**Product**
A pull-up bar for gymnastic wall bars at home. It also serves for dips and knee raises.

**Who and why**
- Adults who own wall bars and want upper-body training without drilling the wall.

**Targets**
- User up to 120 kg; nothing bends permanently at 1.5 times that in any use. People jump up to the bar, so their hands don't land together.
- Pull-ups: bar at least 400 mm out from the rungs. Wide grips with hands at least 800 mm apart, sloping down 15 to 30 degrees; narrow parallel grips 150 to 250 mm apart.
- Dips: hands 450 to 600 mm apart, at least 550 mm out from the rungs.
- Knee raises: soft, wipeable forearm and back supports, each at least 250 x 100 mm.
- Hand grips 28 to 40 mm thick, with room for a 100 mm wide hand.
- Changeover in under a minute, without tools or loose parts.
- Stays on the rungs unless lifted by 40 mm or more.
- At most 16 kg, as one person hangs it up.
- No open tube ends; must not mark varnished rungs.

**Fits**
- Round rungs, 35 or 40 mm across, at 190 to 230 mm pitch, fronts in one plane, 630 mm clear between uprights.
- A rung may take 2,500 N horizontally.

**Environment**
- Dry rooms, sweaty hands.

**Business**
- 3,000 a year; factory cost at most 80 euros.
- We are a small sports-goods works with general metal, wood, plastics and textile skills. Regional suppliers offer castings, pressings, extrusions, mouldings, machining, finishing and standard hardware.

---

**One frame, two ways up**

The user weighs 1,200 N, so each side of the frame takes 600 N. Pull-ups hang that weight in front of the rungs from above; dips push it down even further out. Either way the product wants to tip off the wall, and the rungs must hold it with a pull at the top and a push lower down.

I could hinge a pair of dip arms to a pull-up frame. A dip puts about 360 N m into each arm's root; on two pins 60 mm apart that is 6 kN a pin, and 0.3 mm of play there becomes 3 mm at the hand. Instead I make a rigid L-shaped frame with hooks at both ends. One way up, the bar arms run forward and the dip arms lie against the rungs. Turned over, the bar arms lie against the rungs and the dip arms stand out. Changing over means unhooking, turning and hooking, with nothing loose.

**What the rungs can take**

For steady loads, dips are the worst case. The hands are 635 mm from the rung faces, and a 35 mm rung held against the hook finger has its centre 26 mm behind them. That gives 1,200 N x 0.661 m = 793 N m. If the frame bears one rung down, the horizontal force is 793 / 0.23 = 3,450 N even at the widest pitch, which is too much. Two rungs down, at the narrowest pitch, it is 793 / 0.38 = 2,090 N. So both arms must reach the second rung.

At 230 mm pitch that rung's centre is 480 mm below the hook's roof. The dip arm is 515 mm long. The bar arm is 524 mm, so it still meets the rung with the frame lifted by 40 mm. This puts the pull-up bar 499 mm out, more than asked, and I accept the extra lever.

Each hook is 44 mm wide for a 40 mm rung. The fingers are 95 mm long and overlap the rung's top by 57 mm at the front hooks and 60 mm at the rear ones. A hook is about 101 mm tall, and passes through the 150 mm between rungs at the narrowest pitch.

The sides stand 520 mm apart between centres, which suits dips, and measure 558 mm overall inside the 630 mm ladder.

**Tube and corner**

The frame is square tube, 38.1 x 2.5 mm, with a section modulus of about 3,800 mm³. The arms are of S700MC, for the sake of uneven landings, and all the other steel is S355. The bar arm sees at most 370 N m in dips, or 97 MPa; at 1.5 times the load, 146 MPa against a yield of 700. Tube of 50 x 3 mm would be stiffer, but adds about 4.6 kg and breaks the mass limit.

A short brace of flat tube, 38.1 x 19.05 x 3 mm, crosses each corner with its toes 50 mm out, so the moment doesn't rest on the butt seam alone. No torch reaches its inner face, so I count only on the welds at its toes and sides.

Bolted joints would pack smaller, but need flanges, holes and fitting time. At 3,000 a year, sawn tube in a welding jig suits the cost aim better. The price is a bulky carton: the product is about 1,050 x 580 x 765 mm.

**Hands outside the hooks**

The wide hands must be further apart than the ladder is wide, so the bar overhangs its posts. It is 26.9 mm pipe, its ends bent down 22 degrees on a 150 mm radius. The hand centres are 912 mm apart, 177 mm outside the posts. For a jump that lands on one hand I take twice the user's weight: 2,400 N x 177 mm / 1,266 mm³ = 335 MPa with a 3.2 mm wall. A 2.3 mm wall would see 421 MPa and bend. The other handles have shorter levers and keep 2.3 mm.

The bar runs through both posts in 28 mm holes, which let a post slide round the bend. It is welded inside the post through the open foot, so no seam lies on the bar's stretched upper side. The narrow handles are coped on to the bar, 205 mm apart, pointing at the wall.

Each dip handle passes through a laser-cut end plate, 4.76 mm thick, on the dip arm's end. Upright handles for knee raises stand on the arm's pad face.

All eight handholds use the same outside diameter, so one injection mould makes all 24,000 grips a year. The grip is TPE with a 23.9 mm bore, stretched 13% over the tube. It is 32 mm thick as moulded and about 34 mm once stretched, with 121 mm between collar flares.

**Pads that keep clear of the rungs**

The cost aim also makes the three pads alike. A taller back pad would support more of the back, but needs its own foam mould, board and cover. Each pad is 286 x 132 x 35 mm: 12 mm plywood, moulded polyurethane foam and vinyl-coated knit, stapled behind.

Two M8 bolts hold each pad in T-nuts. On the dip arms the heads pass through 14.5 mm holes in the rear wall and seat inside the tube, so nothing stands out towards the rungs. The back pad bolts to two brackets on the crossmember, and stays 4 mm clear of the rung's path into the rear hooks.

**From jig to carton**

1. Slide the posts on to the bar and weld them; weld on the narrow handles.
2. Weld up each side: arms, brace, rear finger, end plate and handles.
3. Join the sides to the crossmember with its brackets, then add the bar with its posts, and the front fingers.
4. Dress the seams and powder coat. Plastic can't go through the oven, so the bought plugs and the grips follow.
5. Build the pads separately and bolt them on.

**Against the brief**

The model below has no hook catches, longer feet or dip-arm reinforcement yet; all must be in before release, and have 2 kg between them.

- Strength at 1.5 times 120 kg: met by calculation when both sides share the load. Locally, beside the brace weld, I estimate 240 MPa at that load, still to be tested. With a weld class of 100 MPa at two million cycles this gives 2,000,000 x (100/240)³ = 145,000 cycles.
- Uneven landing: missed on the wide grips. A 2,400 N jump on one hand leaves the S355 bar only 6% below its yield, and a hand 10 mm further out uses that up (2,400 x 187 / 1,266 = 354 MPa), so the bar needs the arms' steel too. One side of the frame then takes nearly all of the jump, and its corner may bend. These grips also lie outside the hooks, and a one-handed hang there lifts the far side: 1,200 N x 196 mm = 235 N m, against 36 N m from the frame's weight. **The wide grips are for both hands together**, but nobody can promise that in a jump, so each rear hook needs a captive catch that closes under the rung. How it moves clear for hooking on, and holds 2,400 x 196 / 520 = 905 N, has to be worked out. With the catches closed, the near side takes 2,400 x 716 / 520 = 3,300 N, which puts 3,300 N x 411 mm / 3,800 mm³ = 357 MPa into its bar arm at the brace's toe. Its dip arm, held off by the third rung once the feet are in, sees 3,300 N x 525 mm x 660 / 690 / 3,800 mm³ = 436 MPa at the other toe. At its upper bolt holes, which leave a section modulus of about 2,720 mm³, it sees 3,300 N x 525 mm x 555 / 690 / 2,720 mm³ = 512 MPa, before the notch is counted. S355 would bend, so the arms are of S700MC, with a yield of 700 MPa; a section 60 mm deep would add 2.08 m x 0.86 kg/m = 1.8 kg. Beside the weld the stress is higher by about 240 / 146, as in dips, which makes some 717 MPa in the dip arm, past a yield that the weld's heat lowers further. So the dip arm needs reinforcing plates at the corner and the upper holes, or a deeper section, and the whole side of the frame must then be tested at this load.
- Bar reach: met, 499 mm. Wide grips: met, 912 mm at 22 degrees. Narrow grips: met, 205 mm.
- Dips: met, hands 520 mm apart and 635 mm out.
- Supports: met, 286 x 132 mm, with a wipeable face.
- Grip thickness and hand room: met, about 34 mm and 121 mm. On the sloping ends a hand pulls along the tube with 600 N x sin 22° = 225 N, held by stretch alone; wet and aged grips are to be tested.
- Changeover: no tools or loose parts; the time, with two catches and four feet to set, is to be tested.
- Unhooking: met, at least 57 mm of overlap, except in that one-handed hang.
- Mass: open. The model is about 14 kg (12.2 kg of steel, the rest pads, grips and fittings), plus a little weld metal and powder. The stronger steel adds nothing; four feet of aluminium tube, at about 0.4 kg each with their guides, and 0.2 kg of catches bring it to 15.8 kg, still to be weighed, and without the dip arms' reinforcement. Steel feet would break the limit. If it is too close, the bar in the arms' steel can go down to a 2.3 mm wall, which saves 0.5 kg.
- Tube ends: met, all closed by plugs, grips, plates or other tubes.
- Rung size, pitch and ladder width: met. Rung force: met for a steady 120 kg, about 2,200 N with the frame's own weight; missed in a jump that puts 2,400 N on the bar, with 2,400 x 0.525 / 0.38 = 3,300 N at the narrowest pitch. A hard drop into a dip would exceed it too, and asking for a gentle start prevents neither. Both arms need captive feet that bear on the third rung instead of the second: the jump then gives 2,400 x 0.525 / 0.57 = 2,210 N, and a dip at 1.5 times the user's weight 1,800 x 0.661 / 0.57 = 2,090 N. The feet must slide back beside their arms, or one pair would foul the dip grips and the other the wall, and stand proud when out, or the second rung would still take the load. The frame's own weight adds 50 to 70 N, which leaves the jump under a tenth in hand, so its force must be measured. A drop into a dip at twice the user's weight would still give 2,400 x 0.661 / 0.57 = 2,780 N; if measured drops come near that, the hands must move in to 550 mm, where 2,400 x 0.576 / 0.57 = 2,430 N is at the very limit.
- Marking of rungs: the bearing faces are flat and coated; to be tested.
- Cost: not costed; suppliers' prices and welding time must be added up against the 80 euros before release. One square tube size, one grip and one pad serve it; the catches, feet, reinforcement and stronger steel add to it.

design.py (build123d, millimetres) builds the pieces and their assembly, and ends with product, the parts list, where each made piece names the folder of its shop programs. Its other words: bodies: what moves as one, the first standing still; joins: how the copies of a body hold; flexible: thin and springy; order: each copy with the way it comes from, and how far; stands: false if it is held, hung or bolted down; mounted: what a wall, door or bench holds; along: threaded on before the wire is fixed; carries: the load of its use; yearly: how many are made in a year; spec: the ratings, loads, sizes and flows of such a product.

FILE: design.py
"""Reversible pull-up, dip and knee-raise station that hooks over a rung of wall bars."""

from math import cos, radians, sin, sqrt

from build123d import *


# Steel stock
TUBE = 38.1
FLAT = TUBE / 2  # depth of the flat tube of fingers and braces
WALL = 2.5  # for the braced corners, which carry 360 N m each in dips
BRACE_WALL = 3
BORE_R = 0.5
TUBE_R = WALL + BORE_R
ROUND = 26.9  # 3/4 inch pipe
BAR_WALL = 3.2  # an overhung end bears twice the user's weight without a set
HANDLE_WALL = 2.3
PLATE = 4.76  # 3/16 inch, for the end plates and the back pad's brackets

# Frame
SPAN = 520  # between the centres of the two sides
RUNG = 40  # the standard wall-bar rung, at 190 to 230 pitch, which all four hooks take
HOOK_GAP = RUNG + 4
BAR_ARM = 524
DIP_ARM = 515
POST = 146
FINGER = 95
FINGER_DOWN = 3.5  # keeps a rear finger's top plug below the face that bears on the rungs in dips
BRACE_LEG = 50  # from the inside corner to the brace's toes
CROSSMEMBER = SPAN - TUBE
VENT = 5

# Bar and handles
BAR_UP = 36  # the hole, above the post's foot
BAR_HOLE = 28  # a post slides round the bar's bend
BAR_STRAIGHT = 630
BAR_R = 150
BAR_DROP = 22  # degrees
BAR_TAIL = 155
BAR_CHAMFER = 0.5
NARROW_SPAN = 205
NARROW_REACH = 165  # from the bar's centre
COPE_TIP = 7  # the coped end stops this far short of the bar's centre, so that it keeps a land
HANDLE = 145
HANDLE_HOLE = ROUND + 0.4
KNEE_UP = 37  # above the dip arm's end

# Grip
GRIP = 135
GRIP_D = 32
GRIP_BORE = ROUND - 3  # as moulded, in 70 Shore A; the stretch holds it on the bar's dropped ends
GRIP_LEAD = 1.5  # starts it over the tube's end
GRIP_END = 4
COLLAR_D, COLLAR, COLLAR_FLARE, COLLAR_R = 37, 3, 4, 1.5
DISH_D, DISH = 28, 1.2  # the closed end is a low dome, sunk within its collar
AIR_HOLE = 2.5
FIELD, BAND = 44, 14  # two rows of ribbed fields, with a smooth band between them
FIELDS, GROOVES, GROOVE_STEP = 4, 5, 12  # fields in a row, grooves in a field, degrees between grooves
GROOVE_R, GROOVE = 1.2, 0.5

# Plugs: catalogue inserts for walls of 2 to 3 mm
PLUG_HEAD, PLUG_EDGE = 3, 1
PLUG_SHANK, PLUG_WALL, SHANK_R = 14, 1.2, 2.5
FINS, FIN_PITCH, FIN_T, FIN_HEIGHT = 3, 4, 1, 2.5
FIN_BITE = 0.4  # each side, beyond the tube's bore; free, the fins stand out about 1

# Pads
PAD_L, PAD_W, PAD_T, PAD_R = 286, 132, 35, 24
PAD_EDGE = 13
CROWN_ALONG, CROWN_ACROSS = 2400, 600  # radii of the padded face
PAD_UP = 260  # a forearm pad's middle, above the dip arm's end
BACK_CLEAR = 4  # the back pad stays this far from a rung that slides into the rear hooks
BRACKET = 55
COVER, FOLD = 1, 15  # artificial leather, and its margin, which lies in a rebate in the board's back
BOARD, BOARD_EDGE = 12, 2
BOLT_PITCH, BOLT_HOLE = 200, 9  # M8 clearance
BOLT_D, BOLT_L, HEAD_D, HEAD, KEY = 8, 16, 13, 8, 6
HEAD_HOLE = 14.5  # lets a bolt's head into the dip arm, whose rear face stays flat for the rungs
NUT_D, NUT_L, NUT_FLANGE_D, NUT_FLANGE = 10, 11, 22, 1.5  # M8 T-nut
NUT_HOLE = NUT_D - 0.1
STAPLE_W, STAPLE_L, STAPLE_WIRE, STAPLE_BROAD = 12.8, 8, 0.65, 0.95  # type 80
STAPLES, STAPLE_PITCH, STAPLE_IN = 7, 36, 9  # along each side, and in from the edge
END_STAPLES = 3  # and one across the pleats at each corner

# Places: y = 0 is the face of the dip arms that bears on the rungs
SIDES = (-SPAN / 2, SPAN / 2)
ARM_END = GRIP_END + HANDLE
ARM_UNDER = ARM_END + DIP_ARM
ARM_TOP = ARM_UNDER + TUBE
POST_TOP = ARM_TOP + HOOK_GAP
POST_FOOT = POST_TOP - POST
BAR_Y = HOOK_GAP - BAR_ARM - TUBE / 2
BAR_Z = POST_FOOT + BAR_UP - (BAR_HOLE - ROUND) / 2  # the bar lies on the bottom of its holes
BRACE_MID = BRACE_LEG - FLAT / sqrt(2)  # from the inside corner to the ends of the brace's centre line
BRACE = BRACE_MID * sqrt(2)
BOLTS = (-BOLT_PITCH / 2, BOLT_PITCH / 2)
DIP_ARM_HOLES = [PAD_UP + b for b in BOLTS]
BACK_Y = -BACK_CLEAR - PAD_W / 2
BACK_Z = ARM_UNDER - TUBE
BRACKET_Y = -TUBE - BRACKET / 2
BRACKET_HOLE = BACK_Y - BRACKET_Y  # from the bracket's middle
CORNER_IN = PAD_R - (PAD_R - STAPLE_IN) / sqrt(2)  # a corner staple, in from both edges
BAR_END_X = BAR_STRAIGHT / 2 + BAR_R * sin(radians(BAR_DROP)) + BAR_TAIL * cos(radians(BAR_DROP))
BAR_END_DOWN = BAR_R * (1 - cos(radians(BAR_DROP))) + BAR_TAIL * sin(radians(BAR_DROP))


def box_tube(depth, length, holes=(), hole_d=BOLT_HOLE, wall=WALL):
    """Frame tube along z, with holes through both walls along y."""
    with BuildPart() as tube:
        with BuildSketch():
            RectangleRounded(TUBE, depth, wall + BORE_R)
            RectangleRounded(TUBE - 2 * wall, depth - 2 * wall, BORE_R, mode=Mode.SUBTRACT)
        extrude(amount=length)
        for z in holes:
            with Locations(Plane.XZ.shift_origin((0, 0, z))):
                Cylinder(hole_d / 2, 2 * depth, mode=Mode.SUBTRACT)
    return tube.part


def round_section(wall, plane=Plane.XY):
    with BuildSketch(plane) as ring:
        Circle(ROUND / 2)
        Circle(ROUND / 2 - wall, mode=Mode.SUBTRACT)
    return ring.sketch


def make_bar_arm():
    """Its rear end, z = 0, is the roof of the pull-up hook."""
    return box_tube(TUBE, BAR_ARM)


def make_dip_arm():
    """The pad lies on its -y wall; the bolts go in through the other, and bear inside the tube."""
    with BuildPart() as arm:
        add(box_tube(TUBE, DIP_ARM, DIP_ARM_HOLES))
        with BuildSketch(Plane.XZ):
            with Locations(*[(0, z) for z in DIP_ARM_HOLES]):
                Circle(HEAD_HOLE / 2)
        extrude(amount=-TUBE, mode=Mode.SUBTRACT)
    return arm.part


def make_crossmember():
    """A small hole in its top lets the air out while it is welded."""
    with BuildPart() as member:
        add(box_tube(TUBE, CROSSMEMBER))
        with BuildSketch(Plane.XZ):
            with Locations((0, CROSSMEMBER / 2)):
                Circle(VENT / 2)
        extrude(amount=-TUBE, mode=Mode.SUBTRACT)
    return member.part


def make_post():
    """Its rear face is the roof of the dip hook."""
    return box_tube(TUBE, POST, [BAR_UP], BAR_HOLE)


def make_hook_finger():
    return box_tube(FLAT, FINGER)


def make_brace():
    with BuildPart() as brace:
        with Locations((0, 0, -BRACE)):
            add(box_tube(FLAT, 2 * BRACE, wall=BRACE_WALL))
        for end in (-1, 1):
            split(bisect_by=Plane((0, 0, end * BRACE / 2), z_dir=(0, 1, end)), keep=Keep.BOTTOM)
    return brace.part


def make_pull_up_bar():
    with BuildPart() as bar:
        with BuildLine(Plane.XZ) as path:
            Line((-BAR_STRAIGHT / 2, 0), (BAR_STRAIGHT / 2, 0))
            for end in (-1, 1):
                bend = JernArc((end * BAR_STRAIGHT / 2, 0), (end, 0), BAR_R, -end * BAR_DROP)
                PolarLine(bend @ 1, BAR_TAIL, direction=bend % 1)
        centre_line = path.wire()
        sweep(round_section(BAR_WALL, Plane(centre_line @ 0, z_dir=centre_line % 0)), centre_line)
        chamfer([end.outer_wire().edge() for end in bar.faces().filter_by(GeomType.PLANE)], BAR_CHAMFER)
    return bar.part


def make_narrow_handle():
    """Coped to the bar, whose centre line is the y axis."""
    with BuildPart() as handle:
        extrude(round_section(HANDLE_WALL, Plane.XY.offset(COPE_TIP)), NARROW_REACH - COPE_TIP)
        with Locations(Plane.XZ):
            Cylinder(ROUND / 2, 2 * ROUND, mode=Mode.SUBTRACT)
    return handle.part


def make_handle():
    """Dip and knee-raise handles are the same length of tube."""
    with BuildPart() as handle:
        extrude(round_section(HANDLE_WALL), HANDLE)
    return handle.part


def make_end_plate():
    with BuildPart() as plate:
        with BuildSketch():
            RectangleRounded(TUBE, TUBE, TUBE_R)
            Circle(HANDLE_HOLE / 2, mode=Mode.SUBTRACT)
        extrude(amount=PLATE)
    return plate.part


def make_pad_bracket():
    """Stands out from the crossmember, flush with its underside, so that the back pad is bolted along its middle."""
    with BuildPart() as bracket:
        with BuildSketch():
            RectangleRounded(TUBE, BRACKET, TUBE_R)
            with Locations((0, BRACKET_HOLE)):
                Circle(BOLT_HOLE / 2, mode=Mode.SUBTRACT)
        extrude(amount=PLATE)
    return bracket.part


def make_grip():
    """The tube's end seats at z = 0, and the mouth looks down."""
    mouth, middle = GRIP_END - GRIP, GRIP_END - GRIP / 2
    bore, barrel, collar = GRIP_BORE / 2, GRIP_D / 2, COLLAR_D / 2
    with BuildPart() as grip:
        with BuildSketch(Plane.XZ) as half:
            with BuildLine():
                Polyline((DISH_D / 2, GRIP_END - DISH), (DISH_D / 2, GRIP_END), (collar, GRIP_END), (collar, GRIP_END - COLLAR),
                         (barrel, GRIP_END - COLLAR - COLLAR_FLARE), (barrel, mouth + COLLAR + COLLAR_FLARE),
                         (collar, mouth + COLLAR), (collar, mouth), (bore + GRIP_LEAD, mouth), (bore, mouth + 2 * GRIP_LEAD),
                         (bore, 0), (AIR_HOLE / 2, 0), (AIR_HOLE / 2, GRIP_END))
                TangentArc((AIR_HOLE / 2, GRIP_END), (DISH_D / 2, GRIP_END - DISH), tangent=(1, 0))
            make_face()
            fillet(half.vertices().filter_by_position(Axis.X, barrel, collar), COLLAR_R)
        revolve(axis=Axis.Z)
        for start in (middle - BAND / 2 - FIELD, middle + BAND / 2):
            with BuildSketch(Plane.XY.offset(start)):
                for k in range(GROOVES):
                    first = 180 / FIELDS + (k - (GROOVES - 1) / 2) * GROOVE_STEP
                    with PolarLocations(barrel + GROOVE_R - GROOVE, FIELDS, first):
                        Circle(GROOVE_R)
            extrude(amount=FIELD, mode=Mode.SUBTRACT)
    return grip.part


def plug(depth):
    """The head seats on the tube's end at z = 0; the fins bend back in the bore."""
    fins = (TUBE - 2 * WALL + 2 * FIN_BITE, depth - 2 * WALL + 2 * FIN_BITE)
    shank = [v - 2 * FIN_HEIGHT for v in fins]
    with BuildPart() as part:
        with BuildSketch():
            RectangleRounded(TUBE, depth, TUBE_R)
        extrude(amount=PLUG_HEAD)
        fillet(part.edges().group_by(Axis.Z)[-1], PLUG_EDGE)
        with BuildSketch():
            RectangleRounded(*shank, SHANK_R)
        extrude(amount=-PLUG_SHANK)
        with BuildSketch(*[Plane.XY.offset(-FIN_PITCH * (k + 1)) for k in range(FINS)]):
            RectangleRounded(*fins, SHANK_R)
        extrude(amount=FIN_T)
        with BuildSketch(Plane.XY.offset(-PLUG_SHANK)):
            RectangleRounded(*[v - 2 * PLUG_WALL for v in shank], SHANK_R - PLUG_WALL)
        extrude(amount=PLUG_SHANK + PLUG_HEAD - PLUG_WALL, mode=Mode.SUBTRACT)
    return part.part


def make_square_plug():
    return plug(TUBE)


def make_flat_plug():
    return plug(FLAT)


def pad_outline(inset, z):
    with BuildSketch(Plane.XY.offset(z)) as outline:
        RectangleRounded(PAD_L - 2 * inset, PAD_W - 2 * inset, PAD_R - inset)
    return outline.sketch


def cushion(inset, base):
    """The crowned shape of a pad, less inset all round, from z = base up; the pad lies on its tube at z = 0."""
    crown_axis = Axis((0, 0, PAD_T - CROWN_ALONG), (0, 1, 0))
    with BuildPart() as pad:
        with BuildSketch(Plane.YZ, mode=Mode.PRIVATE) as section:
            with Locations((0, PAD_T - CROWN_ACROSS)):
                Circle(CROWN_ACROSS - inset)
        revolve(section.sketch.rotate(crown_axis, -10), crown_axis, 20)
        extrude(pad_outline(inset, base), PAD_T, mode=Mode.INTERSECT)
        fillet(pad.faces().sort_by(Axis.Z)[-1].edges(), PAD_EDGE - inset)
    return pad.part


def make_pad_board():
    """The middle of its back bears on the steel at z = 0."""
    with BuildPart() as board:
        extrude(pad_outline(COVER, COVER), BOARD - COVER)
        fillet(board.edges().group_by(Axis.Z)[0], BOARD_EDGE)
        extrude(pad_outline(FOLD, 0), COVER)
        with Locations(*[(b, 0, BOARD) for b in BOLTS]):
            Hole(NUT_HOLE / 2)
    return board.part


def make_pad_foam():
    """Firm polyurethane, about 80 kg/m3; its two recesses clear the T-nuts."""
    with BuildPart() as foam:
        add(cushion(COVER, BOARD))
        with BuildSketch(Plane.XY.offset(BOARD)):
            with Locations(*[(b, 0) for b in BOLTS]):
                Circle(NUT_FLANGE_D / 2 + 1)
        extrude(amount=NUT_FLANGE, mode=Mode.SUBTRACT)
    return foam.part


def padding(inset):
    """The pad's outside, or with inset = COVER the inside of its cover."""
    with BuildPart() as part:
        add(cushion(inset, inset))
        fillet(part.faces().sort_by(Axis.Z)[0].edges(), BOARD_EDGE + COVER - inset)
    return part.part


def make_pad_cover():
    """A flat piece of cloth, as it lies once it is stretched over the foam and folded behind the board."""
    # the pleats that gather it behind each corner are drawn smooth
    with BuildPart() as cover:
        add(padding(0))
        add(padding(COVER), mode=Mode.SUBTRACT)
        extrude(pad_outline(FOLD, 0), COVER, mode=Mode.SUBTRACT)
    return cover.part


def make_t_nut():
    """The flange bears on the board at z = 0."""
    # its four prongs bite into the plywood and keep it from turning
    with BuildPart() as nut:
        with BuildSketch():
            Circle(NUT_FLANGE_D / 2)
        extrude(amount=NUT_FLANGE)
        with BuildSketch():
            Circle(NUT_D / 2)
        extrude(amount=-NUT_L)
        Hole(BOLT_D / 2)
    return nut.part


def make_staple():
    """Driven home, the crown sinks flush into the cover at z = 0."""
    with BuildPart() as staple:
        with BuildSketch(Plane.XZ):
            with Locations((0, -STAPLE_L / 2)):
                Rectangle(STAPLE_W, STAPLE_L)
            with Locations((0, -STAPLE_L / 2 - STAPLE_WIRE)):
                Rectangle(STAPLE_W - 2 * STAPLE_WIRE, STAPLE_L, mode=Mode.SUBTRACT)
        extrude(amount=STAPLE_BROAD / 2, both=True)
    return staple.part


def make_pad_bolt():
    """ISO 4762 M8."""
    with BuildPart() as bolt:
        with BuildSketch():
            Circle(HEAD_D / 2)
        extrude(amount=HEAD)
        chamfer(bolt.edges().group_by(Axis.Z)[-1], HEAD / 10)
        with BuildSketch():
            Circle(BOLT_D / 2)
        extrude(amount=-BOLT_L)
        with BuildSketch(Plane.XY.offset(HEAD)):
            RegularPolygon(KEY / 2, 6, major_radius=False)
        extrude(amount=-HEAD / 2, mode=Mode.SUBTRACT)
    return bolt.part


FORWARD, BACKWARD, DOWN = Rot(90, 0, 0), Rot(-90, 0, 0), Rot(180, 0, 0)
posts = [Pos(x, BAR_Y, POST_FOOT) * Rot(0, 0, 90) for x in SIDES]
fingers = [Pos(x, HOOK_GAP + FLAT / 2, ARM_TOP - FINGER_DOWN - FINGER) for x in SIDES]
fingers += [Pos(x, BAR_Y - TUBE / 2, POST_TOP + FLAT / 2) * BACKWARD for x in SIDES]
narrow_handles = [Pos(s * NARROW_SPAN / 2, BAR_Y, BAR_Z) * BACKWARD * Rot(0, 0, 90) for s in (-1, 1)]
handles = [Pos(x, -TUBE / 2, ARM_END) * DOWN for x in SIDES] + [Pos(x, -TUBE, ARM_END + KNEE_UP) * FORWARD for x in SIDES]
grips = [Pos(s * BAR_END_X, BAR_Y, BAR_Z - BAR_END_DOWN) * Rot(0, s * (90 + BAR_DROP), 0) for s in (-1, 1)]
grips += [h * Pos(0, 0, NARROW_REACH) for h in narrow_handles] + [h * Pos(0, 0, HANDLE) for h in handles]
flat_plugs = [f * end for f in fingers for end in (DOWN, Pos(0, 0, FINGER))]
pads = [Pos(x, -TUBE, ARM_END + PAD_UP) * FORWARD * Rot(0, 0, 90) for x in SIDES]
pads += [Pos(0, BACK_Y, BACK_Z) * DOWN]
t_nuts = [pad * Pos(b, 0, BOARD) for pad in pads for b in BOLTS]
bolts = [pad * Pos(b, 0, -steel) * DOWN for pad, steel in zip(pads, (WALL, WALL, PLATE)) for b in BOLTS]
staples = [*GridLocations(STAPLE_PITCH, PAD_W - 2 * STAPLE_IN, STAPLES, 2)]
staples += [s * Rot(0, 0, 90) for s in GridLocations(PAD_L - 2 * STAPLE_IN, STAPLE_PITCH, 2, END_STAPLES)]
staples += [c * Rot(0, 0, 45 if c.position.X * c.position.Y < 0 else -45)
            for c in GridLocations(PAD_L - 2 * CORNER_IN, PAD_W - 2 * CORNER_IN, 2, 2)]

if __name__ == "__main__":
    bar_arm, dip_arm, brace, post, finger = make_bar_arm(), make_dip_arm(), make_brace(), make_post(), make_hook_finger()
    narrow_handle, handle, end_plate, bracket = make_narrow_handle(), make_handle(), make_end_plate(), make_pad_bracket()
    grip, square_plug, flat_plug = make_grip(), make_square_plug(), make_flat_plug()
    board, foam, cover = make_pad_board(), make_pad_foam(), make_pad_cover()
    t_nut, staple, bolt = make_t_nut(), make_staple(), make_pad_bolt()
    assembly = Compound(children=[
        *[Pos(x, HOOK_GAP, ARM_UNDER + TUBE / 2) * FORWARD * bar_arm for x in SIDES],  # Bar arm
        *[Pos(x, -TUBE / 2, ARM_END) * dip_arm for x in SIDES],  # Dip arm
        *[Pos(x, -TUBE - BRACE_MID / 2, ARM_UNDER - BRACE_MID / 2) * Rot(45, 0, 0) * brace for x in SIDES],  # Brace
        Pos(-CROSSMEMBER / 2, -TUBE / 2, ARM_UNDER - TUBE / 2) * FORWARD * Rot(0, 90, 0) * make_crossmember(),  # Crossmember-1
        *[Pos(b, BRACKET_Y, BACK_Z) * bracket for b in BOLTS],  # Pad bracket
        *[place * post for place in posts],  # Post
        *[place * finger for place in fingers],  # Hook finger
        Pos(0, BAR_Y, BAR_Z) * make_pull_up_bar(),  # Pull-up bar-1
        *[place * narrow_handle for place in narrow_handles],  # Narrow handle
        *[Pos(x, -TUBE / 2, ARM_END - PLATE) * end_plate for x in SIDES],  # End plate
        *[place * handle for place in handles],  # Handle
        *[place * grip for place in grips],  # Grip
        *[place * DOWN * square_plug for place in posts],  # Square plug
        *[place * flat_plug for place in flat_plugs],  # Flat plug
        *[place * board for place in pads],  # Pad board
        *[place * foam for place in pads],  # Pad foam
        *[place * cover for place in pads],  # Pad cover
        *[pad * place * DOWN * staple for pad in pads for place in staples],  # Staple
        *[place * t_nut for place in t_nuts],  # T-nut
        *[place * bolt for place in bolts],  # Pad bolt
    ])


def copies(name, *numbers):
    return [f"{name}-{n}" for n in numbers]


def put(names, place, travel):
    """A step in which pieces come in along the z axis of place, from its + side (or the - side, if travel is negative)."""
    way = Plane(place).z_dir * (1 if travel > 0 else -1)
    return {"put": names, "from": [round(v, 4) + 0 for v in way], "travel": abs(travel)}


def side_steps(n):
    return [
        {"put": [f"Dip arm-{n}"]},
        {"put": [f"Bar arm-{n}"], "from": [0, 0, 1], "travel": 50},
        {"put": [f"Brace-{n}"], "from": [0, -1, -1], "travel": 60},
        {"put": [f"Hook finger-{n}"], "from": [0, 1, 0], "travel": 50},
        {"put": [f"End plate-{n}"], "from": [0, 0, -1], "travel": 30},
        {"put": [f"Handle-{n}"], "from": [0, 0, -1], "travel": 30},
        {"put": [f"Handle-{n + 2}"], "from": [0, -1, 0], "travel": 30},
    ]


def pad_steps(n):
    pad, pair, count = pads[n - 1], (2 * n - 1, 2 * n), len(staples)
    return [
        {"group": f"pad {n}", "steps": [
            {"put": [f"Pad board-{n}"]},
            put(copies("T-nut", *pair), pad, 30),
            put([f"Pad foam-{n}"], pad, 30),
            put([f"Pad cover-{n}"], pad, 50),  # laid on flat, then pulled round the board's edge
            put(copies("Staple", *range((n - 1) * count + 1, n * count + 1)), pad, -20),
        ]},
        put([f"@pad {n}"], pad, 40),
        put(copies("Pad bolt", *pair), pad, -70),
    ]


GRIPPED = ["Pull-up bar-1"] * 2 + copies("Narrow handle", 1, 2) + copies("Handle", 1, 2, 3, 4)
BEIGE = "#e6d3b5 paint"
USER = 1200  # newtons: 120 kg

product = {
    "name": "Pull-up, dip and knee-raise station for wall bars",
    "yearly": 3000,

    "pieces": {
        # a jump that lands on one wide grip would bend arms of S355
        **{name: {"folder": name.lower().replace(" ", "_").replace("-", "_"), "material": f"structural steel {grade}", "finish": BEIGE}
           for grade, names in (("S700MC", ("Bar arm", "Dip arm")),
                                ("S355", ("Brace", "Crossmember", "Post", "Hook finger", "Pull-up bar",
                                          "Narrow handle", "Handle", "End plate", "Pad bracket")))
           for name in names},
        "Grip": {"folder": "grip", "material": "TPE", "finish": "black plastic"},
        # a plug's fins and hollow shank flex; its head is stiff
        "Square plug": {"bought": "ribbed tube insert 1 1/2 x 1 1/2 inch, wall 2-3 mm", "material": "LDPE", "finish": "black plastic", "grams": 5, "flexible": True},
        "Flat plug": {"bought": "ribbed tube insert 1 1/2 x 3/4 inch, wall 2-3 mm", "material": "LDPE", "finish": "black plastic", "grams": 3, "flexible": True},
        "Pad board": {"folder": "pad_board", "material": "plywood", "finish": "plywood"},
        "Pad foam": {"folder": "pad_foam", "material": "foam", "finish": "grey foam"},
        "Pad cover": {"folder": "pad_cover", "material": "fabric", "finish": "#1d1e22 plastic"},  # vinyl-coated knit
        "Staple": {"bought": f"upholstery staple type 80, {STAPLE_W} x {STAPLE_L}", "material": "steel", "finish": "zinc steel", "grams": 0.13},
        "T-nut": {"bought": f"four-prong T-nut M{BOLT_D} x {NUT_L}", "material": "steel", "finish": "zinc steel", "grams": 7,
                  "threads": [{"male": False, "d": BOLT_D, "pitch": 1.25, "from": [0, 0, NUT_FLANGE], "to": [0, 0, -NUT_L]}]},
        "Pad bolt": {"bought": f"ISO4762 M{BOLT_D}x{BOLT_L}", "finish": "zinc steel"},  # tightened to 4 N m
    },
    "bodies": {"frame": ["Crossmember-1"]},

    "joins": [
        # MIG seams, dressed flat on the sides of the frame; their beads are not drawn
        # A brace is welded at its toes and along both sides; its inner face, which no torch reaches, is not counted on.
        # A pad bracket has a fillet on top and a groove weld, dressed flat, underneath.
        # A rear finger is welded underneath and at both sides; the slit behind its top plug vents the bar arm.
        *[[f"{a}-{n}", f"{b}-{n}", "weld"] for n in (1, 2) for a, b in (
            ("Bar arm", "Dip arm"), ("Brace", "Bar arm"), ("Brace", "Dip arm"), ("Hook finger", "Bar arm"),
            ("Post", "Bar arm"), ("End plate", "Dip arm"), ("Handle", "End plate"))],
        *[[f"{a}-{n + 2}", f"{b}-{n}", "weld"] for n in (1, 2) for a, b in (("Handle", "Dip arm"), ("Hook finger", "Post"))],
        *[[f"{a}-{n}", b, "weld"] for n in (1, 2) for a, b in (
            ("Dip arm", "Crossmember-1"), ("Pad bracket", "Crossmember-1"), ("Narrow handle", "Pull-up bar-1"))],
        # welded inside each post, through its open foot, so that no seam lies on the bar's stretched upper side
        *[[f"Post-{n}", "Pull-up bar-1", "weld"] for n in (1, 2)],
        # the grips are blown on with air and hold by their stretch
        *[[f"Grip-{n}", tube, "press"] for n, tube in enumerate(GRIPPED, 1)],
        *[[f"Square plug-{n}", f"Post-{n}", "press"] for n in (1, 2)],
        *[[f"Flat plug-{n}", f"Hook finger-{(n + 1) // 2}", "press"] for n in range(1, 9)],
        # the T-nuts hold by their prongs, and the bolts draw their flanges on to the wood
        *[[f"T-nut-{n}", f"Pad board-{(n + 1) // 2}", "press"] for n in range(1, 7)],
        *[[f"Pad foam-{n}", f"Pad board-{n}", "glue"] for n in (1, 2, 3)],
    ],
    "order": [
        {"put": ["Crossmember-1"]},
        {"put": copies("Pad bracket", 1, 2), "from": [0, -1, 0], "travel": 30},
        {"group": "left side", "steps": side_steps(1)},
        {"put": ["@left side"], "from": [-1, 0, 0], "travel": 60},
        {"group": "right side", "steps": side_steps(2)},
        {"put": ["@right side"], "from": [1, 0, 0], "travel": 60},
        {"group": "bar", "steps": [
            {"put": ["Pull-up bar-1"]},
            {"put": copies("Post", 1, 2), "along": "Pull-up bar-1"},
            {"put": copies("Narrow handle", 1, 2), "from": [0, 1, 0], "travel": 40},
        ]},
        {"put": ["@bar"], "from": [0, -1, 0], "travel": 200},
        {"put": copies("Hook finger", 3, 4), "from": [0, 0, 1], "travel": 40},
        # the finished weldment is powder coated here
        {"put": copies("Square plug", 1, 2), "from": [0, 0, -1], "travel": 30},
        *[put([f"Flat plug-{n}"], place, 30) for n, place in enumerate(flat_plugs, 1)],
        *[put([f"Grip-{n}"], place, GRIP + 10) for n, place in enumerate(grips, 1)],
        *[step for n in (1, 2, 3) for step in pad_steps(n)],
    ],
    "stands": False,
    # The bar arms lie on the rungs in both positions, held there by a pair of fingers; the dip arms stand free in dips.
    "mounted": copies("Bar arm", 1, 2),
    "carries": [{"on": ["Pull-up bar-1"], "newtons": USER},
                {"on": copies("Handle", 1, 2), "newtons": USER, "way": [0, 1, 0]}],  # in dips, turned over
    "spec": {
        "size": [1050, None, None],
        "grams": 12000,
        "loads": [
            # the wide grips lie outside the hooks and are for both hands together
            *[{"on": name, "newtons": USER / 2, "way": [0, 0, -1]} for name in copies("Grip", 1, 2, 3, 4)],
            # turned over for dips and knee raises, the user's weight acts along +y
            *[{"on": name, "newtons": USER / 2, "way": [0, 1, 0]} for name in copies("Grip", 5, 6) + copies("Pad cover", 1, 2)],
            {"on": "Pad cover-3", "newtons": USER / 3, "way": [0, 0, 1]},  # the user's back
            {"on": "Grip-7", "newtons": USER / 3, "way": [0, 0, 1]},  # a hand's pull on a knee-raise handle
        ],
    },
}
